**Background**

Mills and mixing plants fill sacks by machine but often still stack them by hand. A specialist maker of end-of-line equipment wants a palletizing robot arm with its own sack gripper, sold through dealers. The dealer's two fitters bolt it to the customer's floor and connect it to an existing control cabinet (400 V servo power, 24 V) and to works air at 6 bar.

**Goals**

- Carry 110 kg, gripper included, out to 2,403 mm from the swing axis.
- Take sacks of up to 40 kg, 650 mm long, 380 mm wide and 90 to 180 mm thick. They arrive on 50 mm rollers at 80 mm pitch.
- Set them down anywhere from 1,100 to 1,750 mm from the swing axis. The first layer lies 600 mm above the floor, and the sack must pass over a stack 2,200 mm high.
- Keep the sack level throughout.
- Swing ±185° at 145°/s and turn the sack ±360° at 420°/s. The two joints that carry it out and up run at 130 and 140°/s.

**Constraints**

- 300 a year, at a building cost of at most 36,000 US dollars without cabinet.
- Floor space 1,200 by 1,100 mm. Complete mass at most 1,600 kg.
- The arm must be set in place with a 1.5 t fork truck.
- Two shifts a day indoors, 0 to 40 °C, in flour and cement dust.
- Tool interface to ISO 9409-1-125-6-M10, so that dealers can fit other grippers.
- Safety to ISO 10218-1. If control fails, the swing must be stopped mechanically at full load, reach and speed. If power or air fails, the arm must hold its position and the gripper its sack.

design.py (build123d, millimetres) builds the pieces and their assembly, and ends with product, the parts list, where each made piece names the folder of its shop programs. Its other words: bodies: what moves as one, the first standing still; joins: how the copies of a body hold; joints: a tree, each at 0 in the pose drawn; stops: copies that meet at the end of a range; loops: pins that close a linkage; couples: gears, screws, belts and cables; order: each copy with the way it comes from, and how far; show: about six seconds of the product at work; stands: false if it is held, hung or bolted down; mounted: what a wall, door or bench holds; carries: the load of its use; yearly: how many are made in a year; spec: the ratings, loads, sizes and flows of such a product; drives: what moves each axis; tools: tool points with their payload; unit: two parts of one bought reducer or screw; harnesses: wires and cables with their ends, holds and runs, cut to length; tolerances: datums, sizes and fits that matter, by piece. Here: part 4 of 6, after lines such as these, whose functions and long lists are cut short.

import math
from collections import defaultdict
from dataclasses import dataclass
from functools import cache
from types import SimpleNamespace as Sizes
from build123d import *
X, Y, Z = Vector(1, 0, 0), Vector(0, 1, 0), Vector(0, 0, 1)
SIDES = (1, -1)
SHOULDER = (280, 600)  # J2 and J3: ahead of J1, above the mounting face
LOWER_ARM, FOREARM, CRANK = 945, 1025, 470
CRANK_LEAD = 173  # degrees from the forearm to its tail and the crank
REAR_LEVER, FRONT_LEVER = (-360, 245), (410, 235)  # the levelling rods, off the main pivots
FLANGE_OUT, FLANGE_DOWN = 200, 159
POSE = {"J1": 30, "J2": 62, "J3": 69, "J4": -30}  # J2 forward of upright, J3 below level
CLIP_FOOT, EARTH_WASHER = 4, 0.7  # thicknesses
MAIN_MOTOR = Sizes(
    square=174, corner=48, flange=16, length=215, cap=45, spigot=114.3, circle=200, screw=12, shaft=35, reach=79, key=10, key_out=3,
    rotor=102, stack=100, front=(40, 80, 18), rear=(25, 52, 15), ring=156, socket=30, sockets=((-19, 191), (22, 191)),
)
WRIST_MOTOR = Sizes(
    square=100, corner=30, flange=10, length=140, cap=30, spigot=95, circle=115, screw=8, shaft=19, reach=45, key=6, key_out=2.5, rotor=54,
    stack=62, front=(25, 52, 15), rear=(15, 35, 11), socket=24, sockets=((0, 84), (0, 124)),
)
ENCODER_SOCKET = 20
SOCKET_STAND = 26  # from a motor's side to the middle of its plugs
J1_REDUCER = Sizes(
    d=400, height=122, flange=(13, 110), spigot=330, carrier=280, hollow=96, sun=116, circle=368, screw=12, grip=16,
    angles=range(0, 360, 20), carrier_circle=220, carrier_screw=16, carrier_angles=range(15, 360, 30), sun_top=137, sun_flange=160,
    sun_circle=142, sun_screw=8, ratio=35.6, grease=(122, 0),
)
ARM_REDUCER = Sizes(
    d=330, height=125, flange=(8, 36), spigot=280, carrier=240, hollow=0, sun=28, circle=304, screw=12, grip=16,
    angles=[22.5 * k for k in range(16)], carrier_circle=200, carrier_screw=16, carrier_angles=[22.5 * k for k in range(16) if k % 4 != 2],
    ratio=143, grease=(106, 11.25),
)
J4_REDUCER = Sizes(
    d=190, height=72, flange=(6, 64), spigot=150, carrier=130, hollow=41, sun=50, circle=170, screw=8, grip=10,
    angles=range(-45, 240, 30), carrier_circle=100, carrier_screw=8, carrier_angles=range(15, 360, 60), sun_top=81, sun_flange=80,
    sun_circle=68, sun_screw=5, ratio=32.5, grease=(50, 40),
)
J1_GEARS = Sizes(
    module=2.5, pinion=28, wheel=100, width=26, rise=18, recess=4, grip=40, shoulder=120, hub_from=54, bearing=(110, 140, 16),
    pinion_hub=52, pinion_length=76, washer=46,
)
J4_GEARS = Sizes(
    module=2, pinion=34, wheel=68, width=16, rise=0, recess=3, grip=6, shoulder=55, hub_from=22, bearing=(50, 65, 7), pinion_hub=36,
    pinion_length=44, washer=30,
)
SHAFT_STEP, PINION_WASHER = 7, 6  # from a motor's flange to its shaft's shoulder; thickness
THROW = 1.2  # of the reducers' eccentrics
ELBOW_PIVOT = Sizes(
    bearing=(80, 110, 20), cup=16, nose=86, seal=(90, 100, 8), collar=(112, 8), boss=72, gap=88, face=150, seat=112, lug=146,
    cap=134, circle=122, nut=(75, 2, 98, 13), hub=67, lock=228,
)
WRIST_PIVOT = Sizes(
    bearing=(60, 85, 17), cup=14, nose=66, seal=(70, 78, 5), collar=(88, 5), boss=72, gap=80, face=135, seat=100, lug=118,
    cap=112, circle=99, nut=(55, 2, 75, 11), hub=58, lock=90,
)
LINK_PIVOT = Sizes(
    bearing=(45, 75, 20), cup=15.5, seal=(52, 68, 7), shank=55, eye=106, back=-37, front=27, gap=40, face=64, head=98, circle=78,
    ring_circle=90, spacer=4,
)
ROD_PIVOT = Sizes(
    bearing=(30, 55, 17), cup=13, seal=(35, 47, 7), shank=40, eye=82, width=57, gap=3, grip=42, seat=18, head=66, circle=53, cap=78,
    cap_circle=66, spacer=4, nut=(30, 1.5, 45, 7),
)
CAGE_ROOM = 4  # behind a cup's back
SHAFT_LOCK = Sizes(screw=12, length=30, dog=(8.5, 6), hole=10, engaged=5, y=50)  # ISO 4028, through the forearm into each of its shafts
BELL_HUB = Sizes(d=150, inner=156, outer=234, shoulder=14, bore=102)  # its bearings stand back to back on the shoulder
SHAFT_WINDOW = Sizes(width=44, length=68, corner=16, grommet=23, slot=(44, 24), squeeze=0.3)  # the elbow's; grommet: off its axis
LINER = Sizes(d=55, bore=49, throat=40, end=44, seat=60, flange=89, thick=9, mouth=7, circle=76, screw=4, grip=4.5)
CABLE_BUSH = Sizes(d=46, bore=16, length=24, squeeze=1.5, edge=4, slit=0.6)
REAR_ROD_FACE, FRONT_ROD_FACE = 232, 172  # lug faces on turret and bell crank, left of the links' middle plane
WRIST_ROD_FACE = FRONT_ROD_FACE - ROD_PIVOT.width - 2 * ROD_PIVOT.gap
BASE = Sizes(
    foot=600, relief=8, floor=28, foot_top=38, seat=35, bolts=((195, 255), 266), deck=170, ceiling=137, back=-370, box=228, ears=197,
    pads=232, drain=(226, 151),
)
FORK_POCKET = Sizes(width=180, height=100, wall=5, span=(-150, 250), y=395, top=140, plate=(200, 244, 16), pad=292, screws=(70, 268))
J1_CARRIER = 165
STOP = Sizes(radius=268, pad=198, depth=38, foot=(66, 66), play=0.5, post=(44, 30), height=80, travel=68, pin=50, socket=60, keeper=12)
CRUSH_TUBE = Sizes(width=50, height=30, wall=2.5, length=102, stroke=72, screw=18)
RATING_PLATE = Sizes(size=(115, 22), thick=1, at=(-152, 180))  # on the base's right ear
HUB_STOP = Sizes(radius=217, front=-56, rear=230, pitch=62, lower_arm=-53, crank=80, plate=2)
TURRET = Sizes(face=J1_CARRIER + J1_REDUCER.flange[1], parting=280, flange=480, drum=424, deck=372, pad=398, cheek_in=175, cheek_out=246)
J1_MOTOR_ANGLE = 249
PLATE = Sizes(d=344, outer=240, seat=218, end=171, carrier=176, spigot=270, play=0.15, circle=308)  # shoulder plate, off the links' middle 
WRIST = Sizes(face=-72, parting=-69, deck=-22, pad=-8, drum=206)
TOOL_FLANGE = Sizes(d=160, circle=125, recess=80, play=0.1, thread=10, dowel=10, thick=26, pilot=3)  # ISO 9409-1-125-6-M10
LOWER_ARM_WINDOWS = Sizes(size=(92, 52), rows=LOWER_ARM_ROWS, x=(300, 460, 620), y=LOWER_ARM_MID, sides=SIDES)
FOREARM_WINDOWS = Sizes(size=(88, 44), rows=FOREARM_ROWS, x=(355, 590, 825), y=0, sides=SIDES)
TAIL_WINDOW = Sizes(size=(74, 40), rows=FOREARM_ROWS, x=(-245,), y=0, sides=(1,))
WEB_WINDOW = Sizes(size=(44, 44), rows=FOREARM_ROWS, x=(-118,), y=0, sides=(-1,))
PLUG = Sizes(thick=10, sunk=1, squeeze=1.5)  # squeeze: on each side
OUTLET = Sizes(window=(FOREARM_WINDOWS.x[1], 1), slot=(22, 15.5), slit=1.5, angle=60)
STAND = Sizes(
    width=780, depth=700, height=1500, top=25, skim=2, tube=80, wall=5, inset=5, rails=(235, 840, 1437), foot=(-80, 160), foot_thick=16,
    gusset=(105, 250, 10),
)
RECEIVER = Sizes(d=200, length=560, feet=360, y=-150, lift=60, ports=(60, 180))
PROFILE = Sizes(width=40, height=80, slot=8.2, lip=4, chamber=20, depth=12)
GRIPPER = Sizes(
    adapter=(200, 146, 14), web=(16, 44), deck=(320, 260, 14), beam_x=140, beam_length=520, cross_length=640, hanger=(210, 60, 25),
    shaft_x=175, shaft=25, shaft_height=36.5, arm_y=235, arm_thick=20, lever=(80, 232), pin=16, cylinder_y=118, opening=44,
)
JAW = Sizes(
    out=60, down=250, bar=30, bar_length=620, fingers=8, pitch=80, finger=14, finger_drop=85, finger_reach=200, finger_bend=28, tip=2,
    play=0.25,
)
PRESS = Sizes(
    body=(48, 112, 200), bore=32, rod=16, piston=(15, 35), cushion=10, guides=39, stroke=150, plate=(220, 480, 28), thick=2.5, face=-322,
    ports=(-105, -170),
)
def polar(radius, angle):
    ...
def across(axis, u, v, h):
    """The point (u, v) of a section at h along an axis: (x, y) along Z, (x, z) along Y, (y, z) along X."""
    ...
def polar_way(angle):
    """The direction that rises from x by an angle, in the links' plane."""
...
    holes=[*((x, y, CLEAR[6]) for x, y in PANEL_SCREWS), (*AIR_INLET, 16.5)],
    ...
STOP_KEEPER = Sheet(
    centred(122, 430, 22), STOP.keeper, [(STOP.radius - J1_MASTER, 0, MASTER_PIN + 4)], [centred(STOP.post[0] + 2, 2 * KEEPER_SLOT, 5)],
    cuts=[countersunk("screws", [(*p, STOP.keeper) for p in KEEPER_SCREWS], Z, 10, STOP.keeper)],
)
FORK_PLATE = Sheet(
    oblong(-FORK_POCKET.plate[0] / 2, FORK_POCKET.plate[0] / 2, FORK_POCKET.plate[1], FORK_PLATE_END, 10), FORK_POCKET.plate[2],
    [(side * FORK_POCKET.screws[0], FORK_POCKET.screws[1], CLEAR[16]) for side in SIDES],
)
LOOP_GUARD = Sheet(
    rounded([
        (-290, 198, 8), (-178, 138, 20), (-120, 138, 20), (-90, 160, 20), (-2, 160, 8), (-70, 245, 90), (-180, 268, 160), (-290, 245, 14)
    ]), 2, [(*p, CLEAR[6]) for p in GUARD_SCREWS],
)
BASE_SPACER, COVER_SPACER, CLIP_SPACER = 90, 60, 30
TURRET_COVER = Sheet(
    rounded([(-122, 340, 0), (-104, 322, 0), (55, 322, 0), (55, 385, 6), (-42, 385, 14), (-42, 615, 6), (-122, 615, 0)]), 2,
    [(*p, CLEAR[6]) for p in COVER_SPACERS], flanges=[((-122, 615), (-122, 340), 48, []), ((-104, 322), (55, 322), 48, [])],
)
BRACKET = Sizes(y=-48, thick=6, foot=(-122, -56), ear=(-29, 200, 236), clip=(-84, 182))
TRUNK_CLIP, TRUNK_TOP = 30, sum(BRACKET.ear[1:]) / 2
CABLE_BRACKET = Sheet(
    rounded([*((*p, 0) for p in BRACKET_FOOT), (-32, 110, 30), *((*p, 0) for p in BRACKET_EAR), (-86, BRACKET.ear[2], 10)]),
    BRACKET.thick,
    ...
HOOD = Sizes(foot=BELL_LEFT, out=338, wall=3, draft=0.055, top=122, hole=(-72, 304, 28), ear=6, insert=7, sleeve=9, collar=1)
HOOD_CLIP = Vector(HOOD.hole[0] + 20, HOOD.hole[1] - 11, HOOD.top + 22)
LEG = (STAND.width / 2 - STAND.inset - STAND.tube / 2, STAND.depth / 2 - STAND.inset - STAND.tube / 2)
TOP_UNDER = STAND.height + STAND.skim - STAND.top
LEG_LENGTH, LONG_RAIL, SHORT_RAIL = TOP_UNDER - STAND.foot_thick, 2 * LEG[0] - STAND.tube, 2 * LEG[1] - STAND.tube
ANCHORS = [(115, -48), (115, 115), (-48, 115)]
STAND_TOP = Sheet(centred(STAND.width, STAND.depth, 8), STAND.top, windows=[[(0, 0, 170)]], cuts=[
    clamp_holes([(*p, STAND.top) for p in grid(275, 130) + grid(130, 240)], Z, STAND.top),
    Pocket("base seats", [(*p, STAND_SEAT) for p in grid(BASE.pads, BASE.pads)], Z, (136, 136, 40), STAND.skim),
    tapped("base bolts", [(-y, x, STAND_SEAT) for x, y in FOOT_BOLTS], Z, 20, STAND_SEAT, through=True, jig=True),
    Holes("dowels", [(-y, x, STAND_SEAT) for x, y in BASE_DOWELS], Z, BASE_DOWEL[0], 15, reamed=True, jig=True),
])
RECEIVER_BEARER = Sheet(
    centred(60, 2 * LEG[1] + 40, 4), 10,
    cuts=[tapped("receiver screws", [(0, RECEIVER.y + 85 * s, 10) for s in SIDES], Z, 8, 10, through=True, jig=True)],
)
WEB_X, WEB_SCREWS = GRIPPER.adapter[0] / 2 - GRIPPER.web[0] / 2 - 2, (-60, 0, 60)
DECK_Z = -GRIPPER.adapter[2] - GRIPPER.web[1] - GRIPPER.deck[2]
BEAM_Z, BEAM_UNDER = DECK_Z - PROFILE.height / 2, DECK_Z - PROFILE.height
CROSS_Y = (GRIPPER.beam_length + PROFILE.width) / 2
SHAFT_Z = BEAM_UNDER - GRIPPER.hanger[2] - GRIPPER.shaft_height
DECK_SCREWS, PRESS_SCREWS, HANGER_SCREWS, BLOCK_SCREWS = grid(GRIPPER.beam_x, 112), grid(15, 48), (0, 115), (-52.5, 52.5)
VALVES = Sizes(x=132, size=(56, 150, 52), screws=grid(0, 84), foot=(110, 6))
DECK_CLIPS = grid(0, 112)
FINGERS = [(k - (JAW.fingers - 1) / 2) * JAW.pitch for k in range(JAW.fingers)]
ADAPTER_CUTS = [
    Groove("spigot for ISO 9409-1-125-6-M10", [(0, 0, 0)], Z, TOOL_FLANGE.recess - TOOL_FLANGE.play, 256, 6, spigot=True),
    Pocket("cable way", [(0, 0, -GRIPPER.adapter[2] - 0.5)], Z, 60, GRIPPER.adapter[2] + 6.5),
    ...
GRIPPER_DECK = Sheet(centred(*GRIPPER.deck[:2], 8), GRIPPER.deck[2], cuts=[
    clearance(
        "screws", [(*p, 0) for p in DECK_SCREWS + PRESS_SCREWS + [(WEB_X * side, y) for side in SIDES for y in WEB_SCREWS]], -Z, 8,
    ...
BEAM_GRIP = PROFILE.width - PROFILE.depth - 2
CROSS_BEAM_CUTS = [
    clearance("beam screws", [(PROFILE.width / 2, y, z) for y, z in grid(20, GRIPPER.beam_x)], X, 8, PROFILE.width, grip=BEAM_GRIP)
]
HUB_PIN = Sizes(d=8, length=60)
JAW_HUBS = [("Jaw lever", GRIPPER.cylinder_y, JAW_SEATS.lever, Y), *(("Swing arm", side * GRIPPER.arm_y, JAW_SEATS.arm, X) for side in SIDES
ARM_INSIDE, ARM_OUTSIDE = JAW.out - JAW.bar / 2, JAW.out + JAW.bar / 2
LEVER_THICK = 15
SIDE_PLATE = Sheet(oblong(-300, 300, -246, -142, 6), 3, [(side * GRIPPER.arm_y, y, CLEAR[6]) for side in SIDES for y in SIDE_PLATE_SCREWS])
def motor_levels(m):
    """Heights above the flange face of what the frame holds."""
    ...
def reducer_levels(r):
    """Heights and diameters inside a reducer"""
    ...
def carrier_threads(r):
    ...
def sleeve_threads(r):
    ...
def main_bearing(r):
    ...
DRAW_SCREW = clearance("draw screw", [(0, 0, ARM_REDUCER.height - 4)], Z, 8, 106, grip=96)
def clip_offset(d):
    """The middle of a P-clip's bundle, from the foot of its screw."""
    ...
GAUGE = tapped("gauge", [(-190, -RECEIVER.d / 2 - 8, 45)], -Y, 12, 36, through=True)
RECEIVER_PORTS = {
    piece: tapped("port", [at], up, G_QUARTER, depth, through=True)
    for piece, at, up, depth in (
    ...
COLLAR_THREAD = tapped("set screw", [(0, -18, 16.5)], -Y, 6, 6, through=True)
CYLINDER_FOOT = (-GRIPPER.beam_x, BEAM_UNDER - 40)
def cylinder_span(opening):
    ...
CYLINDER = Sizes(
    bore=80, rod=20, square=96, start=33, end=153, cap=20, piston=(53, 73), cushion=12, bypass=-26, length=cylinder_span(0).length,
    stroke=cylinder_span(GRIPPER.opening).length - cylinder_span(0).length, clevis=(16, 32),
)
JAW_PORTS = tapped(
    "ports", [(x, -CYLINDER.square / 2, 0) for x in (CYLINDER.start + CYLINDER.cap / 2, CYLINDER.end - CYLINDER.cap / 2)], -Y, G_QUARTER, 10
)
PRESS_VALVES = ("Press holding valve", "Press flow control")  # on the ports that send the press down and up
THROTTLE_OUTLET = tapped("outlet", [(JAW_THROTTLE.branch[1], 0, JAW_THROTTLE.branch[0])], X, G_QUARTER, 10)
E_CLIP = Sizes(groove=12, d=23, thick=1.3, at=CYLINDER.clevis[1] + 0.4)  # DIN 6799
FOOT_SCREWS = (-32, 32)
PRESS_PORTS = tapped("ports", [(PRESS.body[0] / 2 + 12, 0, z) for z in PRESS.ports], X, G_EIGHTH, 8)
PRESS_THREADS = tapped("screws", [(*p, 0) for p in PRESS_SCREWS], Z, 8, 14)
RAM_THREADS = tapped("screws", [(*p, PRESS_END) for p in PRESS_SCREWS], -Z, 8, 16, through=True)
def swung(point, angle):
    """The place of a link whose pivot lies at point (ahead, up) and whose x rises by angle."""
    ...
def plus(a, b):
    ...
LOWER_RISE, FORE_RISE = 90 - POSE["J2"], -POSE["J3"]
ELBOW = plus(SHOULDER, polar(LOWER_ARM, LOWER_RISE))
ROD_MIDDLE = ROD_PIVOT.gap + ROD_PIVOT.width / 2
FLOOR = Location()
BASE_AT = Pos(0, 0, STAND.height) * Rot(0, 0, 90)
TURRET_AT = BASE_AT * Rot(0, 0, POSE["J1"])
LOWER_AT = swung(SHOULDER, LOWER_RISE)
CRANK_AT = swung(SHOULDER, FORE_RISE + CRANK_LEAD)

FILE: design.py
LINK_AT = swung(plus(SHOULDER, polar(CRANK, FORE_RISE + CRANK_LEAD)), LOWER_RISE)
FOREARM_AT = swung(ELBOW, FORE_RISE)
BELL_AT = swung(ELBOW, 0)
WRIST_AT = swung(plus(ELBOW, polar(FOREARM, FORE_RISE)), 0)
REAR_ROD_AT = swung(ROD_FOOT, LOWER_RISE) * Pos(0, REAR_ROD_FACE + ROD_MIDDLE, 0)
FRONT_ROD_AT = swung(plus(ELBOW, FRONT_LEVER), FORE_RISE) * Pos(0, FRONT_ROD_FACE - ROD_MIDDLE, 0)
TOOL_AT = WRIST_AT * Pos(*J4_AXIS, -FLANGE_DOWN) * Rot(0, 0, POSE["J4"] - 90)
RECEIVER_AT = Pos(0, RECEIVER.y, STAND.rails[1] + STAND.tube / 2 + RECEIVER_BEARER.thick + RECEIVER.lift + RECEIVER.d / 2)
PANEL_AT = BASE_AT * Plane((BASE.back - PANEL.gasket, 0, PANEL.z), x_dir=-Y, z_dir=-X).location
BOARD_AT = PANEL_AT * Plane((*BOARD.at, -BOARD.spacer), x_dir=-Y, z_dir=-Z).location
BRACKET_AT = TURRET_AT * Plane((0, BRACKET.y, TURRET.pad), x_dir=X, z_dir=-Y).location
VALVES_AT = TOOL_AT * Pos(VALVES.x, 0, DECK_Z + GRIPPER.deck[2])
HALVES = {"right jaw": TOOL_AT, "left jaw": TOOL_AT * Rot(0, 0, 180)}
CYLINDER_FOOT_AT = Pos(CYLINDER_FOOT[0], -GRIPPER.cylinder_y, CYLINDER_FOOT[1])
CYLINDER_AT = CYLINDER_FOOT_AT * Rot(0, cylinder_span(0).get_angle(X), 0)


# ================================================================ copies, joins and the order of assembly
PLACES, BODIES, JOINS = defaultdict(list), defaultdict(list, base=[]), []
FLIP = Rot(180, 0, 0)


def copy(piece, body, place):
    """Enters one more copy of a piece and gives its name."""
    PLACES[piece].append(place)
    BODIES[body].append(f"{piece}-{len(PLACES[piece])}")
    return BODIES[body][-1]


def last(piece):
    return f"{piece}-{len(PLACES[piece])}"


def point(frame, at=(0, 0, 0)):
    return [round(v, 3) + 0 for v in (frame * Pos(Vector(at))).position]


def way(frame, direction=Z):
    return [round(v, 6) + 0 for v in (frame * Pos(Vector(direction).normalized())).position - frame.position]


def put(names, frame, direction=Z, travel=150):
    return [{"put": names, "from": way(frame, direction), "travel": travel}]


def fit(piece, body, places, direction=Z, travel=150, join=None):
    """One step that brings copies from a direction in their own frame; join: (copy, kind)."""
    places = places if isinstance(places, list) else [places]
    names = [copy(piece, body, place) for place in places]
    JOINS.extend([name, *join] for name in names if join)
    return put(names, places[0], direction, travel)


def lead(names, frame, *moves):
    """One step of several straight moves, listed from the copies' place outward."""
    return [{"put": names, "path": [[round(move.length * v, 3) + 0 for v in way(frame, move)] for move in moves]}]


def group(name, steps, frame, direction=Z, travel=400):
    return [{"group": name, "steps": steps}, *put(["@" + name], frame, direction, travel)]


def cut_named(cuts, note, up=None):
    return next(cut for cut in cuts if cut.note == note and (up is None or cut.up == up))


def screws_at(body, frame, points, up, d, length, kind="Cap screw"):
    return fit(f"{kind} M{d}x{length}", body, [frame * spot(at, up) for at in points], travel=length + 10)


def screws(body, frame, holes, grip, length, kind="Cap screw"):
    """Screws through that much grip into tapped holes."""
    return screws_at(body, frame, [Vector(at) + holes.up * grip for at in holes.at], holes.up, holes.d, length, kind)


def sunk_screws(shape, body, place, d=5, length=20):
    holes = shape.cuts[0]
    return screws_at(body, place, holes.at, holes.up, d, length, "Countersunk screw")


def capped(piece, shape, body, place, screw=20):
    """A cap or pin with its countersunk screws."""
    return fit(piece, body, place, shape.cuts[0].up, 130) + sunk_screws(shape, body, place, length=screw)


def bearing(name, inner, outer, place, direction=Z):
    return put([copy(f"{name} bearing inner ring", inner, place), copy(f"{name} bearing outer ring", outer, place)], place, direction, 70)


def seal(name, body, place, seat, direction=Z):
    """The place's z points to the grease."""
    return fit(f"{name} seal", body, place, direction, 70, join=(seat, "press"))


def eye(name, pivot, inner, outer, floor, seat):
    """Seal, and two bearings face to face with their spacer, above the floor of a bore."""
    width = pivot.bearing[2]
    return [
        *seal(name, outer, floor * Pos(0, 0, -pivot.seal[2] - CAGE_ROOM), seat),
        *bearing(name, inner, outer, floor),
        *fit(f"{name} spacer", inner, floor * Pos(0, 0, width), travel=60),
        *bearing(name, inner, outer, floor * Pos(0, 0, 2 * width + pivot.spacer) * FLIP, -Z),
    ]


def greased(body, frame, ports):
    """Nipple and vent on top of a gear case."""
    return [step for piece, at in zip(("Grease nipple", "Relief vent"), ports) for step in fit(piece, body, frame * Pos(at), travel=25)]


def outlet(body, frame, at, out):
    return fit("Grease plug", body, frame * spot(at, out), travel=20)


def earth_screw(frame, at, up):
    return fit("Earth lock washer", "base", frame * spot(at, up), travel=20) + screws_at("base", frame, [at + up * EARTH_WASHER], up, 6, 10)


CLIPS, VALVE_CLIPS = {}, {"Valve air": 8, "Valve cable": 6}


def gripping(name, piece, at, along):
    """Enters the last copy of a piece as a hold of the harness."""
    place = PLACES[piece][-1]
    CLIPS[name] = {"by": last(piece), "after": last(piece), "at": point(place, at), "along": way(place, along)}


def clip(name, d, body, frame, at, up, toward, direction=Z, screw=16, travel=60):
    """A P-clip with its screw at at, and its bundle beside that toward."""
    place = frame * Plane(Vector(at), x_dir=toward, z_dir=up).location
    steps = fit(f"Cable clip {d}", body, place, direction, travel)
    gripping(name, f"Cable clip {d}", clip_offset(d), Y)
    return steps + screws_at(body, place, [Z * CLIP_FOOT], Z, 6, screw)


MOTORS, SOCKET_MOUTHS = {}, {}


def motor(axis, size, m, body, place, mouth, phase=0):
    """The parts of a servo motor; its sockets stand on its -y side and open toward mouth."""
    z, rotor = motor_levels(m), f"{axis} rotor"
    names = {part: copy(f"{size} motor {part}", body, place) for part in ("frame", "stator", "brake", "encoder", "cap")}
    names["rotor"] = copy(f"{size} motor rotor", rotor, place * Rot(0, 0, phase))
    names["seal"] = copy(f"{size} motor seal", body, place * Pos(0, 0, -4))
    for end, height in (("front", z.front), ("rear", z.shield)):
        for ring, on in (("inner", rotor), ("outer", body)):
            names[end, ring] = copy(f"{size} motor {end} bearing {ring} ring", on, place * Pos(0, 0, height))
    for kind, d, (x, height) in zip(("power", "encoder"), (m.socket, ENCODER_SOCKET), m.sockets):
        foot = place * Plane((x, 1.5 * (height < z.shield) - m.square / 2, height), x_dir=mouth, z_dir=-Y).location
        names[kind, "socket"] = copy(f"{size} motor {kind} socket", body, foot)
        SOCKET_MOUTHS[axis, kind] = {"on": names[kind, "socket"], "at": point(foot, (d, 0, SOCKET_STAND)), "out": way(foot, X)}
    MOTORS[axis] = names
    return put(list(names.values()), place)


def reducer(size, r, case, carrier, place, case_place, *more):
    z, width = reducer_levels(r), main_bearing(r)[2]
    names = [
        copy(f"{size} reducer case", case, case_place),
        copy(f"{size} reducer carrier", carrier, place),
        copy(f"{size} reducer seal", case, place * Pos(0, 0, r.flange[0] + 1)),
        *more,
    ]
    names += [copy(f"{size} reducer disc", carrier, place * Pos(x, 0, height)) for x, height in ((THROW, z.flange + 1), (-THROW, z.middle))]
    names += [copy(f"{size} reducer crankshaft", carrier, place * Pos(at)) for at in bolt_ring((0, 0, 0), Z, z.cranks, (0, 120, 240))]
    for seat in (Pos(0, 0, z.flange) * FLIP, Pos(0, 0, z.race - width)):
        names += [
            copy(f"{size} reducer bearing inner ring", carrier, place * seat),
            copy(f"{size} reducer bearing outer ring", case, place * seat),
        ]
    return put(names, place, -Z)


def hollow_drive(axis, r, g, case, carrier, place, carrier_place, toward, screw):
    """A hollow reducer with its centre gear, one tooth of which points toward the motor."""
    gear, turn = f"{axis} gear", Rot(0, 0, toward)
    at = place * turn * Pos(0, 0, r.sun_top - g.recess)
    return [
        *reducer(axis, r, case, carrier, carrier_place, place, copy(f"{axis} reducer input sleeve", gear, place * turn)),
        *fit(f"{axis} centre gear", gear, at),
        *screws(gear, place * turn, sleeve_threads(r), g.grip, screw),
        *bearing(f"{axis} gear", gear, case, at * Pos(0, 0, g.hub_from)),
    ]


def geared_motor(axis, size, m, g, body, place, gear_z, toward, mouth):
    """A motor with its pinion, a gap of which faces the centre gear; gear_z: the gear's underside, from the motor's flange."""
    phase, rotor = toward + 180 + 180 / g.pinion, f"{axis} rotor"
    pinion = place * Rot(0, 0, phase) * Pos(0, 0, gear_z + g.rise - 1)
    washer = pinion * Pos(0, 0, washer_seat(g, m)) * FLIP
    return group(f"{axis} motor", [
        *motor(axis, size, m, body, place, mouth, phase),
        *fit(f"{axis} pinion", rotor, pinion, -Z),
        *fit(f"{axis} pinion washer", rotor, washer, travel=30),
        *screws_at(rotor, washer, [Z * PINION_WASHER], Z, 8, 20, "Countersunk screw"),
    ], place, travel=120)


def stand():
    def welded(piece, place, direction, *others):
        steps = fit(piece, "base", place, direction)
        JOINS.extend([last(piece), other, "weld"] for other in others)
        return steps

    steps, legs, rails = [], {}, defaultdict(list)
    for k, corner in enumerate(((1, 1), (-1, 1), (-1, -1), (1, -1))):
        at = Pos(corner[0] * LEG[0], corner[1] * LEG[1]) * Rot(0, 0, 90 * k)
        leg = fit("Stand foot", "base", at) + welded("Stand leg", at * Pos(0, 0, STAND.foot_thick + LEG_LENGTH / 2), Z, last("Stand foot"))
        for turn in (0, 90):
            gusset = at * Rot(0, 0, turn) * Pos(STAND.tube / 2, STAND.gusset[2] / 2, STAND.foot_thick) * Rot(90, 0, 0)
            leg += welded("Stand gusset", gusset, X + Y, last("Stand foot"), last("Stand leg"))
        steps += leg
        legs[corner] = last("Stand leg")
    for z in STAND.rails:
        for side in SIDES:
            steps += welded("Long rail", Plane((0, side * LEG[1], z), x_dir=Y, z_dir=X).location, X * side, legs[1, side], legs[-1, side])
            steps += welded("Short rail", Plane((side * LEG[0], 0, z), x_dir=X, z_dir=-Y).location, X * side, legs[side, 1], legs[side, -1])
            rails[z] += [last("Long rail"), last("Short rail")]
    shelf = STAND.rails[1] + STAND.tube / 2
    for x, _ in grid(RECEIVER.feet / 2, 0):
        steps += welded("Receiver bearer", Pos(x, 0, shelf), Z, *rails[STAND.rails[1]][::2])
    steps += welded("Stand top", Pos(0, 0, TOP_UNDER), Z, *legs.values(), *rails[STAND.rails[2]])
    steps += fit("Floor anchor", "base", [foot * Pos(*at) for foot in PLACES["Stand foot"] for at in ANCHORS])
    steps += fit("Air receiver", "base", RECEIVER_AT, -Y, 400)
    steps += screws_at("base", RECEIVER_AT, [(*p, 6 - RECEIVER.d / 2 - RECEIVER.lift) for p in grid(RECEIVER.feet / 2, 85)], Z, 8, 16)
    for piece, port in {"Pressure gauge": GAUGE, **RECEIVER_PORTS}.items():
        steps += fit(piece, "base", RECEIVER_AT * spot(port.at[0], port.up), travel=20)
    return steps


def connector_panel():
    outside = PANEL_AT * Pos(0, 0, PANEL.thick)
    return [
        *fit("Panel sleeve", "base", [PANEL_AT * Pos(*p, -PANEL.gasket) for p in PANEL_SCREWS]),
        *group("connector panel", [
            *fit("Connector panel", "base", PANEL_AT),
            *(
                step
                for piece, part in zip(("Power socket", "Signal socket", "Battery box"), FITTINGS)
                for step in fit(piece, "base", outside * Pos(*part.at))
            ),
            *screws("base", PANEL_AT, cut_named(CONNECTOR_PANEL.cuts, "fittings"), FITTING_FLANGE, 10),
            *fit("Air bulkhead", "base", outside * Pos(*AIR_INLET)),
            *fit("Bulkhead nut", "base", PANEL_AT * Pos(*AIR_INLET) * FLIP),
            *earth_screw(outside, Vector(PANEL_EARTH), Z),
            *fit("Board spacer", "base", [BOARD_AT * Pos(*p, -BOARD.spacer) for p in grid(*BOARD.screws)]),
            *fit("Encoder board", "base", BOARD_AT),
            *screws_at("base", BOARD_AT, [(*p, BOARD.thick) for p in grid(*BOARD.screws)], Z, 3, 6),
        ], PANEL_AT),
        *screws("base", BASE_AT, cut_named(BASE_CUTS, "panel screws"), PANEL.thick + PANEL.gasket, 16),
    ]


def base_with_its_stop():
    slot = BASE_AT * Pos(-STOP.radius, 0, STOP_FLOOR)
    keeper, steps = slot * Pos(0, 0, STOP.depth), fit("Base", "base", BASE_AT)
    for side in SIDES:
        end = Plane((0, side * STOP_END, CRUSH_TUBE.height / 2), x_dir=X * side, z_dir=-Y * side)
        pocket = Plane((0, side * FORK_POCKET.y, FORK_POCKET.top - FORK_POCKET.height / 2), x_dir=Y, z_dir=X)
        steps += fit("Crush buffer", "base", slot * end.location, Y)
        steps += group(f"{'left' if side > 0 else 'right'} fork pocket", [
            *fit("Fork pocket", "base", BASE_AT * pocket.location),
            *fit(
                "Fork pocket plate", "base", BASE_AT * Pos(0, 0, FORK_POCKET.top) * Rot(0, 0, 90 - 90 * side),
                join=(last("Fork pocket"), "weld"),
            ),
        ], BASE_AT)
    held = cut_named(BASE_CUTS, "crush buffer screws").at
    return group("base with its stop", [
        *steps,
        *screws("base", BASE_AT, cut_named(BASE_CUTS, "fork pocket screws"), FORK_PLATE.thick, 40),
        *fit("Cap screw M6x10", "base", [BASE_AT * Pos(Vector(at) + Z * CRUSH_TUBE.wall) for at in held]),
        *fit("Stop dog", "stop dog", slot),
        *fit("Stop keeper", "base", keeper),
        *sunk_screws(STOP_KEEPER, "base", keeper, 10, 35),
        *outlet("base", BASE_AT, BASE_DRAIN, X),
        *fit("Rating plate", "base", BASE_AT * spot((BASE.back, *RATING_PLATE.at), -X), travel=20, join=("Base-1", "glue")),
    ], BASE_AT, -Z)


def first_axis():
    case, carrier = (frame * Pos(0, 0, J1_CARRIER) for frame in (TURRET_AT, BASE_AT))
    buffers = [*((at + up * HUB_STOP.plate, up) for at, up in HUB_BUFFERS[:2]), *HUB_BUFFERS[2:], (CRANK_BUFFER, Z)]
    return [
        *fit("Turret", "turret", TURRET_AT),
        *group("J1 reducer", hollow_drive("J1", J1_REDUCER, J1_GEARS, "turret", "base", case, carrier, J1_MOTOR_ANGLE, 50), TURRET_AT, -Z),
        *screws("turret", TURRET_AT, cut_named(TURRET_CUTS, "reducer screws"), J1_REDUCER.grip, 35),
        *fit("Stop pin", "turret", TURRET_AT * spot((STOP.radius, 0, TURRET.face + STOP.socket), -Z), join=("Turret-1", "press")),
        *base_with_its_stop(),
        *screws("base", carrier, carrier_threads(J1_REDUCER), CARRIER_GRIP, 50),
        *fit("Base tube", "base", BASE_AT * Pos(0, 0, BASE.ceiling), -Z, 420),
        *screws("base", BASE_AT, cut_named(BASE_CUTS, "cable tube screws"), J1_TUBE.thick, 16),
        *seal("Large", "turret", TURRET_AT * Pos(0, 0, TURRET.pad) * FLIP, "Turret-1", -Z),
        *greased("turret", TURRET_AT, TURRET_GREASE),
        *fit("Buffer plate", "turret", TURRET_AT * spot(*buffer_seat(HUB_STOP.front, HUB_STOP.lower_arm)), travel=30),
        *(step for seat in buffers for step in fit("Shoulder buffer", "turret", TURRET_AT * spot(*seat), travel=30)),
        *fit("Cable bracket", "turret", BRACKET_AT, Y),
        *screws("turret", TURRET_AT, cut_named(TURRET_CUTS, "cable bracket screws"), BRACKET.thick, 16),
        *fit("Motor O-ring", "turret", TURRET_AT * Pos(*J1_MOTOR, TURRET.pad - 0.8)),
        *geared_motor(
            "J1", "Main", MAIN_MOTOR, J1_GEARS, "turret", TURRET_AT * Pos(*J1_MOTOR, TURRET.pad), J1_GEAR_Z - TURRET.pad, J1_MOTOR_ANGLE, -Z
        ),
        *screws("turret", TURRET_AT, cut_named(TURRET_CUTS, "motor screws"), MAIN_MOTOR.flange, 35),
    ]


def shoulder_link(piece, body, frame, cuts, side):
    """Lower arm or crank with its reducer, hoisted in between the cheeks."""
    case = frame * spot(Y * side * PLATE.carrier, -Y * side)
    return group(body, [
        *fit(piece, body, frame),
        *reducer(
            "Arm", ARM_REDUCER, body, "turret", TURRET_AT * spot(shoulder_at(side, PLATE.carrier), -Y * side), case,
            copy("Arm reducer cover", body, case),
        ),
        *screws(body, frame, cut_named(cuts, "reducer screws"), ARM_REDUCER.grip, 35),
        *outlet(body, frame, *hub_outlet(side)),
    ], TURRET_AT, polar_way(100 + 10 * side), 900)


def shoulder_drive(axis, side):
    plate = TURRET_AT * spot(shoulder_at(side, PLATE.outer), Y * side)
    seat = plate * Rot(0, 0, 90 + 90 * side)
    gear = seat * Pos(0, 0, PLATE_CARRIER) * FLIP
    return [
        *fit("Shoulder plate", "turret", plate),
        *screws("turret", TURRET_AT, cut_named(TURRET_CUTS, "plate screws", Y * side), 10, 35),
        *screws("turret", plate * Pos(0, 0, PLATE_CARRIER) * FLIP, carrier_threads(ARM_REDUCER), CARRIER_GRIP, 50),
        *fit("Grease nipple", "turret", plate * Pos(PLATE_GREASE), travel=25),
        *fit("Motor O-ring", "turret", plate * Pos(0, 0, -0.8)),
        *group(f"{axis} motor", [
            *motor(axis, "Main", MAIN_MOTOR, "turret", seat, X * side * 0.5 - Z),
            *fit("Arm reducer input gear", f"{axis} rotor", gear),
            *screws_at(f"{axis} rotor", gear * Pos(0, 0, -DRAW_SCREW.head[1]), DRAW_SCREW.at, Z, 8, 110),
        ], plate, travel=220),
        *screws("turret", plate, cut_named(SHOULDER_PLATE_CUTS, "motor screws"), MAIN_MOTOR.flange, 35),
    ]


def fork_sleeves(name, pivot, frame, outer, housing, mouth):
    """Seal and sleeve in each lug of the empty fork; the sleeve comes in at its mouth and passes the seal from the air side."""
    steps = []
    for side in SIDES:
        lug = frame * spot((0, 0, 0), Y * side)
        steps += seal(name, outer, lug * Pos(0, 0, fork_seal(pivot)), housing)
        steps += lead([copy(f"{name} sleeve", "forearm", lug * Pos(0, 0, pivot.boss))], lug, Z * -50, mouth * 200)
    return steps


def fork_bearings(name, pivot, frame, outer):
    return [step for side in SIDES for step in bearing(name, "forearm", outer, frame * spot(Y * side * pivot.seat, Y * side))]


def shaft_and_nut(name, pivot, x, window=None):
    """The lock screw's dog clocks the shaft and holds it against the nut, and is run home when the nut is tight."""
    frame, out, lock = FOREARM_AT * Pos(x, 0, 0), polar_way(pivot.lock), SHAFT_LOCK
    tip = slip(pivot.bearing[0]) / 2 - lock.engaged - 0.3 * (lock.hole - lock.dog[0])
    place = frame * spot((0, 0, 0), Y) * Rot(0, 0, -90 - pivot.lock)
    shaft = fit(f"{name} shaft", "forearm", place, travel=420)
    if window:
        seat = place * Plane(Y * -window.grommet, x_dir=Z, z_dir=-Y).location
        shaft += fit("Shaft grommet", "forearm", seat, travel=30, join=(last(f"{name} shaft"), "glue"))
        shaft = group("shaft with its grommet", shaft, place, travel=420)
    return [
        *shaft,
        *fit("Shaft lock screw", "forearm", frame * spot(Y * lock.y + out * (tip + lock.length), out), travel=35),
        *fit(f"{name} locknut", "forearm", frame * spot(Y * -(pivot.seat + pivot.bearing[2]), -Y), travel=50),
    ]


def elbow():
    p, fork, hub = ELBOW_PIVOT, LOWER_AT * Pos(LOWER_ARM, 0, 0), BELL_AT * spot((0, 0, 0), Y)
    return [
        *(
            step
            for at, up in LOWER_ARM_BUFFERS
            for step in fit("Elbow buffer", "lower arm", [LOWER_AT * spot(place, up) for place in at], travel=30)
        ),
        *fork_sleeves("Elbow", p, fork, "lower arm", "Lower arm-1", X),
        *fit("Forearm", "forearm", FOREARM_AT, polar_way(LOWER_RISE - FORE_RISE), 400),
        *fork_bearings("Elbow", p, fork, "lower arm"),
        *seal("Large", "lower arm", fork * spot(Y * p.face, -Y), "Lower arm-1", -Z),
        *group("bell crank", [
            *fit("Bell crank", "bell crank", BELL_AT),
            *bearing("Elbow", "forearm", "bell crank", hub * Pos(0, 0, BELL_CENTRE - BELL_HUB.shoulder / 2) * FLIP),
            *fit("Bell spacer", "forearm", hub * Pos(0, 0, BELL_CENTRE - BELL_HUB.shoulder / 2), travel=70),
            *bearing("Elbow", "forearm", "bell crank", hub * Pos(0, 0, BELL_CENTRE + BELL_HUB.shoulder / 2)),
            *seal("Large", "bell crank", hub * Pos(0, 0, BELL_HUB.inner), "Bell crank-1", -Z),
            *seal("Large", "bell crank", hub * Pos(0, 0, BELL_HUB.outer) * FLIP, "Bell crank-1", -Z),
            *fit("Bell sleeve", "forearm", hub * Pos(0, 0, p.seat + p.bearing[2]), -Z),
        ], hub),
        *shaft_and_nut("Elbow", p, 0, SHAFT_WINDOW),
        *fit("Shaft plug", "forearm", FOREARM_AT * spot(Y * ELBOW_SHAFT.thread.tip, Y), -Z, 30, join=("Elbow shaft-1", "press")),
        *capped("Elbow cap", ELBOW_CAP, "lower arm", fork * spot(Y * -p.face, -Y)),
    ]


def bowed_link():
    p, ends = LINK_PIVOT, (("crank", 0, CRANK_AT * Pos(CRANK, 0, 0)), ("forearm", LOWER_ARM, FOREARM_AT * Pos(TAIL[0], 0, TAIL[1])))
    steps = fit("Bowed link", "bowed link", LINK_AT)
    for body, x, _ in ends:
        axis = LINK_AT * spot(X * x, Y)
        retainer = axis * Pos(0, 0, p.front)
        steps += eye("Link", p, body, "bowed link", axis * Pos(0, 0, LINK_FLOOR), "Bowed link-1")
        steps += group(f"link retainer at the {body}", [
            *fit("Link retainer", "bowed link", retainer),
            *seal("Link", "bowed link", axis * Pos(0, 0, CAGE_ROOM + p.seal[2] - LINK_FLOOR) * FLIP, last("Link retainer")),
        ], retainer, travel=130) + sunk_screws(LINK_RETAINER, "bowed link", retainer)
    steps = group("bowed link", steps, CRANK_AT, X)
    for body, _, fork in ends:
        axis = fork * spot((0, 0, 0), Y)
        steps += fit("Link pin", body, axis, travel=115) + screws_at(body, axis, bolt_ring(Z * (p.face + 4), Z, p.circle, 4), Z, 6, 16)
        steps += fit("Link bush", body, axis, -Z, 60) + screws_at(body, axis, [Z * BUSH_SEAT], -Z, 12, 35)
    return steps


def wrist():
    axis, flange = WRIST_AT * Pos(*J4_AXIS), TOOL_AT * Pos(0, 0, TOOL_FLANGE.thick - TOOL_FLANGE.pilot)
    union = axis * Pos(0, 0, WRIST.pad)
    JOINS.append(["Wrist tube-1", "Tool flange-1", "glue"])  # retaining compound
    return [
        *group("wrist", [
            *fit("Wrist housing", "wrist", WRIST_AT),
            *group(
                "J4 reducer", hollow_drive("J4", J4_REDUCER, J4_GEARS, "wrist", "gripper", axis * Pos(0, 0, J4_CARRIER), flange, 270, 12),
                WRIST_AT, -Z,
            ),
            *screws("wrist", WRIST_AT, cut_named(WRIST_CUTS, "reducer screws"), J4_REDUCER.grip, 25),
            *fit("Wrist tube", "gripper", flange, -Z),
            # The dowel is pressed in with the loose flange's back on an anvil, so that the reducer's bearings take none of the force.
            *group("tool flange", [
                *fit("Tool flange", "gripper", TOOL_AT, -Z),
                # m6 in H7 is a transition fit; the blind holes on both sides keep the dowel in
                *fit("Tool dowel", "gripper", TOOL_AT * spot(TOOL_DOWEL + Z * 10, -Z), join=("Tool flange-1", "press")),
            ], TOOL_AT, -Z, 150),
            *screws("gripper", flange, carrier_threads(J4_REDUCER), 10, 25),
            *outlet("gripper", TOOL_AT, *FLANGE_DRAIN),
            *seal("Wrist tube", "wrist", union * FLIP, "Wrist housing-1", -Z),
            *geared_motor(
                "J4", "Wrist", WRIST_MOTOR, J4_GEARS, "wrist", WRIST_AT * Pos(*J4_MOTOR, WRIST.pad), J4_GEAR_Z - WRIST.pad, 270, X
            ),
            *screws("wrist", WRIST_AT, cut_named(WRIST_CUTS, "motor screws"), WRIST_MOTOR.flange, 25),
            *put(
                [copy("Union stator", "wrist", union), copy("Union rotor", "gripper", TOOL_AT * Pos(0, 0, FLANGE_DOWN + WRIST.pad))], union
            ),
            *screws("wrist", WRIST_AT, cut_named(WRIST_CUTS, "union screws"), UNION.thick, 16),
            *greased("wrist", WRIST_AT, WRIST_GREASE),
            *fork_sleeves("Wrist", WRIST_PIVOT, WRIST_AT, "wrist", "Wrist housing-1", -X),
        ], WRIST_AT, X - Z),
        *fork_bearings("Wrist", WRIST_PIVOT, WRIST_AT, "wrist"),
        *shaft_and_nut("Wrist", WRIST_PIVOT, FOREARM),
        *(
            step
            for side, cap in zip(SIDES, ("Painted wrist cap", "Wrist cap"))
            for step in capped(cap, WRIST_CAP, "wrist", WRIST_AT * spot(Y * side * WRIST_PIVOT.face, Y * side))
        ),
    ]


def levelling_rod(piece, frame, first_pin, lugs):
    """lugs: (body, place of the lug's face with z toward the rod) for the rod's two ends."""
    p, rod = ROD_PIVOT, piece.lower()
    steps = fit(piece, rod, frame)
    for body, lug in lugs:
        steps += eye("Rod", p, body, rod, lug * Pos(0, 0, p.seat), last(piece))
    steps = group(rod, steps, frame, travel=300)
    for (body, lug), pin, cap in zip(lugs, (first_pin, "Painted rod pin"), ("Rod cap", "Painted rod cap")):
        steps += capped(pin, ROD_PIN, body, lug) + fit("Rod thrust ring", body, lug * Pos(0, 0, ROD_STACK), travel=30)
        steps += fit("Rod locknut", body, lug * Pos(0, 0, ROD_NUT), travel=30)
        steps += capped(cap, ROD_CAP, rod, Plane(point(lug, Z * ROD_EYE), x_dir=way(frame, X), z_dir=way(lug)).location, screw=25)
    return steps


def levelling_rods():
    def lug(frame, lever, face, side):
        return frame * spot(across(Y, *lever, face), Y * side)

    return [
        *levelling_rod(
            "Rear rod", REAR_ROD_AT, "Painted rod pin",
            [("turret", lug(swung(SHOULDER, 0), REAR_LEVER, REAR_ROD_FACE, 1)), ("bell crank", lug(BELL_AT, REAR_LEVER, REAR_ROD_FACE, 1))],
        ),
        *levelling_rod(
            "Front rod", FRONT_ROD_AT, "Rod pin",
            [("bell crank", lug(BELL_AT, FRONT_LEVER, FRONT_ROD_FACE, -1)), ("wrist", lug(WRIST_AT, FRONT_LEVER, WRIST_ROD_FACE, 1))],
        ),
    ]


def slot_nuts(frame, points, up, along):
    """Slot nuts under the lips at points on a beam's face, slid in from its end."""
    return fit(
        "Slot nut", "gripper", [frame * Plane(Vector(at) - up * PROFILE.lip, x_dir=along, z_dir=up).location for at in points], X, 700
    )


def jaw(name, half):
    """One jaw with its bearings, hung under the frame; half is the gripper's frame with x toward this jaw."""
    shaft = half * Pos(GRIPPER.shaft_x, 0, SHAFT_Z)
    side = shaft * Rot(90, 0, 0)
    steps = fit("Jaw shaft", name, side)
    for piece, z, _, out in JAW_HUBS:
        thick = LEVER_THICK if piece == "Jaw lever" else GRIPPER.arm_thick
        steps += fit(piece, name, side * Pos(0, 0, z - thick / 2), Z * math.copysign(1, z), 200)
        steps += fit("Hub pin", name, side * spot(Z * z - out * HUB_PIN.length / 2, out), travel=80, join=(last("Jaw shaft"), "press"))
    for s in SIDES:
        block = side * Pos(0, 0, s * CROSS_Y) * Rot(0, 90 - 90 * s, 0)
        steps += put([copy("Pillow block", "gripper", block), copy("Pillow block insert", name, block)], side, Z * s, 60)
        steps += screws_at(name, block, [(0, -GRIPPER.shaft / 2 - 10, COLLAR_THREAD.at[0][2])], -Y, 6, 10, "Set screw")
    return group(name, steps, half, -Z) + screws_at(
        "gripper", shaft, [(x, s * CROSS_Y, GRIPPER.shaft_height - 15) for x in BLOCK_SCREWS for s in SIDES], -Z, 10, 30
    )

def jaw_fingers(name, half):
    shaft = half * Pos(GRIPPER.shaft_x, 0, SHAFT_Z)
    bar = shaft * Pos(JAW.out, 0, -JAW.down - JAW.bar / 2)
    steps = fit("Finger bar", name, bar, -Z) + screws_at(name, bar, [(0, s * GRIPPER.arm_y, -JAW.bar / 2) for s in SIDES], -Z, 8, 50)
    steps += fit("Finger", name, [bar * Pos(JAW.play / 2, y, JAW.bar / 2) for y in FINGERS], -Z)
    steps += screws_at(name, bar, [(JAW.bar / 2, y, 0) for y in FINGERS], X, 6, 20)
    plate = shaft * Plane((ARM_INSIDE, 0, 0), x_dir=-Y, z_dir=-X).location
    return steps + fit("Side plate", name, plate) + screws_at(
        name, plate, [(x, y, SIDE_PLATE.thick) for x, y, _ in SIDE_PLATE.holes], Z, 6, 16
    )


def clevis_pin(body, eye_at):
    pin = eye_at * spot(Y * -CYLINDER.clevis[1] / 2, Y)
    steps = fit("Clevis pin", body, pin, -Z, 45)
    return steps + fit("Clevis clip", body, pin * Pos(0, 0, E_CLIP.at) * Rot(0, 0, -90), -X, 30, join=(last("Clevis pin"), "snap"))


def jaw_cylinder(name, half):
    foot, barrel = half * CYLINDER_FOOT_AT, half * CYLINDER_AT
    throttles = [barrel * spot(at, JAW_PORTS.up) * Rot(0, 0, 90) for at in JAW_PORTS.at]
    opening, shutting = (place * spot(THROTTLE_OUTLET.at[0], X) for place in throttles)
    return [
        *group(f"{name} cylinder", [
            *put([copy("Jaw cylinder", f"{name} barrel", barrel), copy("Jaw piston rod", f"{name} piston", barrel)], barrel),
            *fit("Jaw flow control", f"{name} barrel", throttles, travel=20),
            *fit("Port tee", f"{name} barrel", opening * Rot(0, 0, 180), travel=20),
            *fit("Load-holding valve", f"{name} barrel", shutting, travel=20),
            *fit("Clevis foot", "gripper", foot, -X),
            *clevis_pin("gripper", foot),
        ], half, -Z),
        *screws_at(
            "gripper", half, [(CYLINDER_FOOT[0], y - GRIPPER.cylinder_y, BEAM_UNDER - GRIPPER.deck[2]) for y in FOOT_SCREWS], -Z, 8, 25
        ),
    ]


def gripper():
    g, deck = GRIPPER, TOOL_AT * Pos(0, 0, DECK_Z)
    steps = fit("Gripper deck", "gripper", deck)
    for half in HALVES.values():
        steps += fit("Long beam", "gripper", half * Pos(g.beam_x, 0, BEAM_Z) * Rot(90, 0, 0), -Y)
        steps += slot_nuts(half, [(x, y, DECK_Z) for x, y in DECK_SCREWS if x > 0], Z, Y) + slot_nuts(
            half, [(g.beam_x, g.cylinder_y + y, BEAM_UNDER) for y in FOOT_SCREWS], -Z, Y
        )
    steps += screws_at("gripper", deck, [(*p, g.deck[2]) for p in DECK_SCREWS], Z, 8, 25)
    for half in HALVES.values():
        beam_at = half * Plane((0, CROSS_Y, BEAM_Z), x_dir=Y, z_dir=X).location
        steps += fit("Cross beam", "gripper", beam_at, X) + screws_at(
            "gripper", beam_at * Pos(BEAM_GRIP - PROFILE.width, 0, 0), CROSS_BEAM_CUTS[0].at, X, 8, 50
        )
        steps += slot_nuts(half, [(side * (g.shaft_x + x), CROSS_Y, BEAM_UNDER) for side in SIDES for x in HANGER_SCREWS], -Z, X)
    for half in HALVES.values():
        steps += fit("Hanger", "gripper", [half * Pos(g.shaft_x, s * CROSS_Y, BEAM_UNDER - g.hanger[2]) for s in SIDES], -Z)
        steps += screws_at(
            "gripper", half, [(g.shaft_x + x, s * CROSS_Y, BEAM_UNDER - g.deck[2]) for s in SIDES for x in HANGER_SCREWS], -Z, 8, 25
        )
    steps += put(
        [copy("Press cylinder", "gripper", deck), copy("Press ram", "press", deck)], deck, -Z, 300
    ) + screws("gripper", deck, PRESS_THREADS, g.deck[2], 25)
    for piece, at, turn in zip(PRESS_VALVES, PRESS_PORTS.at, (180, 0)):
        steps += fit(piece, "gripper", deck * spot(at, X) * Rot(0, 0, turn), travel=20)
    steps += fit("Valve terminal", "gripper", VALVES_AT) + screws(
        "gripper", deck, cut_named(GRIPPER_DECK.cuts, "valve screws"), VALVES.foot[1], 16
    )
    steps = [
        *fit("Adapter plate", "gripper", TOOL_AT, -Z),
        *screws("gripper", TOOL_AT, cut_named(FLANGE.cuts, "tool screws"), g.adapter[2], 25),
        *fit(
            "Adapter web", "gripper",
            [TOOL_AT * Plane((side * WEB_X - g.web[0] / 2, 0, -g.adapter[2] - g.web[1] / 2), x_dir=Y, z_dir=X).location for side in SIDES],
            -Y,
        ),
        *group("gripper frame", steps, TOOL_AT, -Z),
        *screws("gripper", TOOL_AT, cut_named(ADAPTER_CUTS, "web screws"), g.web[1] + g.deck[2], 70),
    ]
    for (name, d), at in zip(VALVE_CLIPS.items(), DECK_CLIPS):
        steps += clip(name, d, "gripper", deck, (*at, g.deck[2]), Z, X)
    for name, half in HALVES.items():
        steps += jaw(name, half)
    for name, half in HALVES.items():
        steps += jaw_cylinder(name, half) + clevis_pin(name, half * CYLINDER_AT * Pos(CYLINDER.length, 0, 0))
    steps += fit(
        "Press plate", "press", TOOL_AT * Pos(0, 0, PRESS.face - PRESS.thick), -Z, 300
    ) + screws("press", deck, RAM_THREADS, PRESS.thick, 16)
    return steps + [step for name, half in HALVES.items() for step in jaw_fingers(name, half)]


def on_cheek(points, off=0):
    return [(x, SPACER_FACE + off, z) for x, z in points]


def plugs(piece, body, frame, places):
    casting, down = (f"{body.capitalize()}-1", "press"), Pos(0, 0, -PLUG.thick - PLUG.sunk)
    return [step for place in places for step in fit(piece, body, frame * place * down, travel=20, join=casting)]


def slit_grommets():
    steps = fit("Cable bush", "forearm", PLACES["Elbow liner"][0] * Pos(0, 0, LINER.seat), travel=210, join=("Elbow liner-1", "press"))
    steps += plugs("Outlet grommet", "forearm", FOREARM_AT, [window_places(FOREARM_WINDOWS)[OUTLET.window]])
    gripping("elbow", "Cable bush", Z * CABLE_BUSH.length / 2, Z)
    gripping("outlet", "Outlet grommet", Z * PLUG.thick / 2, polar_way(OUTLET.angle))
    return steps


def cable_guides():
    """What the harness is laid along."""
    shaft = PLACES["Elbow shaft"][0]
    return [
        *fit("Elbow liner", "forearm", shaft, travel=310),
        *screws("forearm", shaft, LINER_THREADS, LINER.grip, 10),
        *fit("Base spacer", "base", BASE_AT * spot(BASE_CLIP, -Z), travel=20),
        *fit("Short spacer", "turret", TURRET_AT * Pos(DECK_CLIP), travel=20),
        *fit("Short spacer", "turret", TURRET_AT * spot(RIGHT_CLIP, -Y)),
        *fit("Short spacer", "turret", [TURRET_AT * spot(at, Y) for at in on_cheek(CLIP_SPACERS)]),
        *fit("Long spacer", "turret", [TURRET_AT * spot(at, Y) for at in on_cheek(COVER_SPACERS)]),
        *fit("Loop guard", "bell crank", BELL_AT * Pos(0, BELL_LEFT + LOOP_GUARD.thick, 0) * Rot(90, 0, 0), Y),
        *screws("bell crank", BELL_AT, cut_named(BELL_CRANK_CUTS, "guard screws"), LOOP_GUARD.thick, 10),
        *fit("Panel gasket", "base", PANEL_AT * Pos(0, 0, -(PANEL.gasket + PANEL.foam) / 2)),
        *fit("Rod channel", "rear rod", REAR_ROD_AT * Pos(0, CHANNEL.seat, 0), Y),
    ]


def cable_clips():
    """They are shut round the laid harness, from the base outward."""
    seat, (trunk, branch) = Y * (CHANNEL.seat + CHANNEL.thick), CABLE_BRACKET.cuts
    return [
        *earth_screw(BASE_AT, EARTH_SCREW, -Z),
        *clip("base", TRUNK_CLIP, "base", BASE_AT, BASE_CLIP - Z * BASE_SPACER, -Z, Y - X * 0.3),
        *clip("trunk", TRUNK_CLIP, "turret", BRACKET_AT, trunk.at[0], trunk.up, -Z, X, screw=10),
        *clip("branch", 20, "turret", BRACKET_AT, branch.at[0], branch.up, -X, screw=10),
        *clip("deck", 20, "turret", TURRET_AT, DECK_CLIP + Z * CLIP_SPACER, Z, X),
        *clip("right cheek", 15, "turret", TURRET_AT, RIGHT_CLIP - Y * CLIP_SPACER, -Y, -Z),
        *clip("cheek", 16, "turret", TURRET_AT, on_cheek(CLIP_SPACERS, CLIP_SPACER)[0], Y, -X),
        *(
            step
            for name, x in zip(("rod foot", "rod head"), CHANNEL.screws)
            for step in clip(name, 16, "rear rod", REAR_ROD_AT, X * x + seat, Y, -Z, -X)
        ),
        *slit_grommets(),
        *clip("inner", 16, "forearm", FOREARM_AT, INNER_CLIP, INNER_CLIP_UP, -Y, Z + Y * 0.2, travel=130),
        *clip("forearm", 16, "forearm", FOREARM_AT, FOREARM_CLIP, FOREARM_BACK, FOREARM_BACK.cross(X - Y * 0.5)),
        *clip("wrist", 16, "wrist", WRIST_AT, WRIST_CLIP, -Y, Z),
    ]


def covers():
    return [
        *plugs("Lower arm plug", "lower arm", LOWER_AT, window_places(LOWER_ARM_WINDOWS).values()),
        *plugs("Forearm plug", "forearm", FOREARM_AT, [at for key, at in window_places(FOREARM_WINDOWS).items() if key != OUTLET.window]),
        *plugs("Tail plug", "forearm", FOREARM_AT, window_places(TAIL_WINDOW).values()),
        *plugs("Web plug", "forearm", FOREARM_AT, window_places(WEB_WINDOW).values()),
        *fit("Turret cover", "turret", TURRET_AT * Pos(0, SPACER_FACE + COVER_SPACER + TURRET_COVER.thick, 0) * Rot(90, 0, 0), -Z),
        *screws_at("turret", TURRET_AT, on_cheek(COVER_SPACERS, COVER_SPACER + TURRET_COVER.thick), Y, 6, 16),
        *group("elbow hood", [
            *fit("Elbow hood", "bell crank", BELL_AT, Y),
            # The knurled insert is melted in
            *fit("Hood insert", "bell crank", BELL_AT * spot(HOOD_CLIP, Y), travel=20, join=("Elbow hood-1", "press")),
            *fit("Hood sleeve", "bell crank", [BELL_AT * spot((x, HOOD.foot, z), Y) for x, z in HOOD_SCREWS], travel=20),
        ], BELL_AT, Y),
        *screws("bell crank", BELL_AT, cut_named(BELL_CRANK_CUTS, "hood screws"), HOOD.ear + HOOD.collar, 16),
        *clip("hood", 16, "bell crank", BELL_AT, HOOD_CLIP, Y, -X),
        *connector_panel(),
        *fit("Base cover", "base", BASE_AT * Pos(0, 0, BASE_COVER.seat - BASE_COVER.thick), -Z),
        *screws("base", BASE_AT, cut_named(BASE_CUTS, "cover screws"), BASE_COVER.thick, 10),
    ]


def foot_bolts(end):
    """The four at the base's front or rear come in under the turret."""
    seats = [at for at in cut_named(BASE_CUTS, "foot bolts").at if at[0] * end > 0]
    path = [[round(length * v) for v in way(BASE_AT, direction)] for direction, length in ((Z, 70), (X * end, 400))]
    return {"put": [copy("Cap screw M20x60", "base", BASE_AT * Pos(at)) for at in seats], "path": path}


# Screws in metal go in with medium thread lock, and the base's cover and the bolted faces of the gear cases with flange sealant.
# These and the grease are not drawn
# The arm is built and wired on trestles, with its base open below, and set on the stand by its fork pockets.
ORDER = [
    *stand(),
    *group("arm", [
        *first_axis(),
        *shoulder_link("Lower arm", "lower arm", LOWER_AT, LOWER_ARM_CUTS, -1),
        *shoulder_drive("J2", -1),
        *shoulder_link("Crank", "crank", CRANK_AT, CRANK_CUTS, 1),
        *shoulder_drive("J3", 1),
        *elbow(),
        *bowed_link(),
        *wrist(),
        *levelling_rods(),
        *cable_guides(),
        *cable_clips(),
        *covers(),
    ], FLOOR),
    *(foot_bolts(end) for end in SIDES),
    *fit(
        "Base dowel", "base", [BASE_AT * Pos(*at, -cut_named(STAND_TOP.cuts, "dowels").depth) for at in BASE_DOWELS], travel=60,
        join=("Stand top-1", "press"),
    ),
    *gripper(),
]


# ================================================================ wiring and air
# The cabinet, which is not drawn, holds the breakers and fuses, four servo drives, the brake outputs and the safety relay.
# Its stop buttons and the gate of the cell's fence cut the drives' torque and the 24 V of the brakes.
#   400 V, 18 A (55 A peak) from drives 1 to 3, 4 A (12 A peak) from drive 4: a module of the power socket and screened cores for each motor
#   24 V, 1 A for each brake, from its brake output: that motor's module, a cable of its own
#   5 V, 0.4 A and four data pairs from the drives' encoder inputs: signal socket, encoder board, one screened cable for each encoder
#   6 V from the battery box, as 3.3 V and under 1 mA while the 5 V is off: encoder board, two cores of each encoder cable
#   24 V, 0.4 A from the I/O card: signal socket, tool cable, rotary union, valve terminal with its pressure switch and the jaws' end switches
#   air at 6 bar from the works' main, through filter regulator, receiver and dump valve: bulkhead, rotary union,
#   valve terminal, two hoses and flow controls for each cylinder. A check valve on its port keeps each jaw shut until the opening hose
#   has pressure, and one on the press keeps it down until its lifting hose has.
# The motors' screens are clamped on the power socket's earth frame and in the shells of their plugs; those of the encoders meet on the
# board and reach the panel through its spacers. No cable that passes J1 is over 5 mm thick, so all bear 360 degrees a metre.
def end(on, by, frame, at, out, **more):
    return {"on": on, "by": by, "at": point(frame, at), "out": way(frame, out), **more}


def breakout(body, frame, at, along):
    return {"body": body, "at": point(frame, at), "along": way(frame, along)}


def through(frame, *points):
    return [point(frame, at) for at in points]


def hose(start, finish, d=8, colour="red"):
    return {"kind": f"{colour} PU hose {d}x{max(d - 2, 2.5)}", "d": d, "from": start, "to": finish}


def line(name, start, length, points, finish, cable):
    """A harness of one hose or cable, from its end a to its end b; a clip of the same name holds it."""
    held = {"after": "@gripper frame", "holds": {"clip": CLIPS[name]}} if name in CLIPS else {}
    return {"name": name, "ends": {"a": start, "b": finish}, **held, "runs": [["a", length, *points, "b"]], "cables": [cable]}


def cable(kind, d, start, finish, cores):
    return {"kind": kind, "d": d, "from": start, "to": finish, "cores": cores}


MODULES = dict(zip(POSE, "ABCD"))
MOTOR_PINS = {"U": "1", "V": "2", "PE": "3", "BRAKE+": "4", "BRAKE-": "5", "W": "6"}  # the third is the insert's leading earth contact


def power_cables(axis):
    """Phases and brake of one motor; the main motors' phases are single cores, and their earths single wires."""
    module, ends = MODULES[axis], ("power", f"{axis} power")
    cores = [
        [f"{axis}_{net}", f"{module}{pin}", MOTOR_PINS[net], colour, 1 if pin > 3 else 4 if axis == "J4" else 18]
        for pin, (net, colour) in enumerate((("U", "black"), ("V", "brown"), ("W", "grey"), ("BRAKE+", "red"), ("BRAKE-", "blue")), 1)
    ]
    brake = cable("2x0.25 robot cable", 4.2, *ends, cores[3:])
    if axis == "J4":
        earth = ["PE", f"PE{module}", MOTOR_PINS["PE"], "green-yellow", 0]
        return [cable("4x0.5 screened ETFE robot cable", 5, *ends, [*cores[:3], earth]), brake]
    return [*(cable("1x4 screened ETFE robot cable", 5, *ends, [core]) for core in cores[:3]), brake]


def encoder_cable(axis):
    cores = [("+5V", "red"), ("GND", "black"), (f"{axis}_SDP", "white"), (f"{axis}_SDN", "brown"), ("BACKUP", "orange"), ("GND", "blue")]
    return cable("6x0.14 screened robot cable, twisted pairs", 5, f"{axis} input", f"{axis} encoder", [
        *([net, str(pin), str(pin), colour, 0.1] for pin, (net, colour) in enumerate(cores, 1)), ["SCREEN", "7", "8", "screen", 0]
    ])


def tool_cable(start, finish, first=1):
    """Pinned as an IO-Link port of class B."""
    cores = [("+24V", "brown"), ("+24V_VALVES", "white"), ("0V", "blue"), ("IO_LINK", "black"), ("0V_VALVES", "grey")]
    pinned = [[net, str(first + k), str(k + 1), colour, 0.3] for k, (net, colour) in enumerate(cores)]
    return cable("5x0.25 robot cable", 5, start, finish, pinned)


def panel_end(piece, part, pins, **rating):
    """The crimp contacts at the back of a socket."""
    back = PANEL_AT * Pos(*part.at, PANEL.thick - SOCKET_IN)
    return end(f"{piece}-1", "ferrule", back, (0, 0, 0), -Z, pins={name: point(back, at) for name, at in pins.items()}, **rating)


UNION_AT = PLACES["Union stator"][0]
CONTROLLER_NETS = ["+5V", "GND", *(f"{axis}_SD{wire}" for axis in POSE for wire in "PN"), "BAT_SENSE", "SCREEN"]
CONTROLLER_COLOURS = ["white", "brown", "green", "yellow", "grey", "pink", "blue", "red", "black", "violet", "orange", "screen"]
POWER_PINS = {
    **{
        f"{module}{pin}": (x, y + 14.7 * (k - 1.5))
        for k, module in enumerate(MODULES.values())
        for pin, (x, y) in enumerate(((-10, -3), (0, -3), (10, -3), (-5, 4.3), (5, 4.3)), 1)
    },
    **{f"PE{module}": at for module, at in zip(MODULES.values(), grid(10, 36))},
    "PE": (0, 36),
}
SIGNAL_PINS = {str(k + 1): (5 * (k % 6 - 2.5), 5.5 * (k // 6 - 1)) for k in range(len(CONTROLLER_NETS) + 5)}
ARM_HARNESS = {
    "name": "Arm",
    "after": "Rod channel-1",
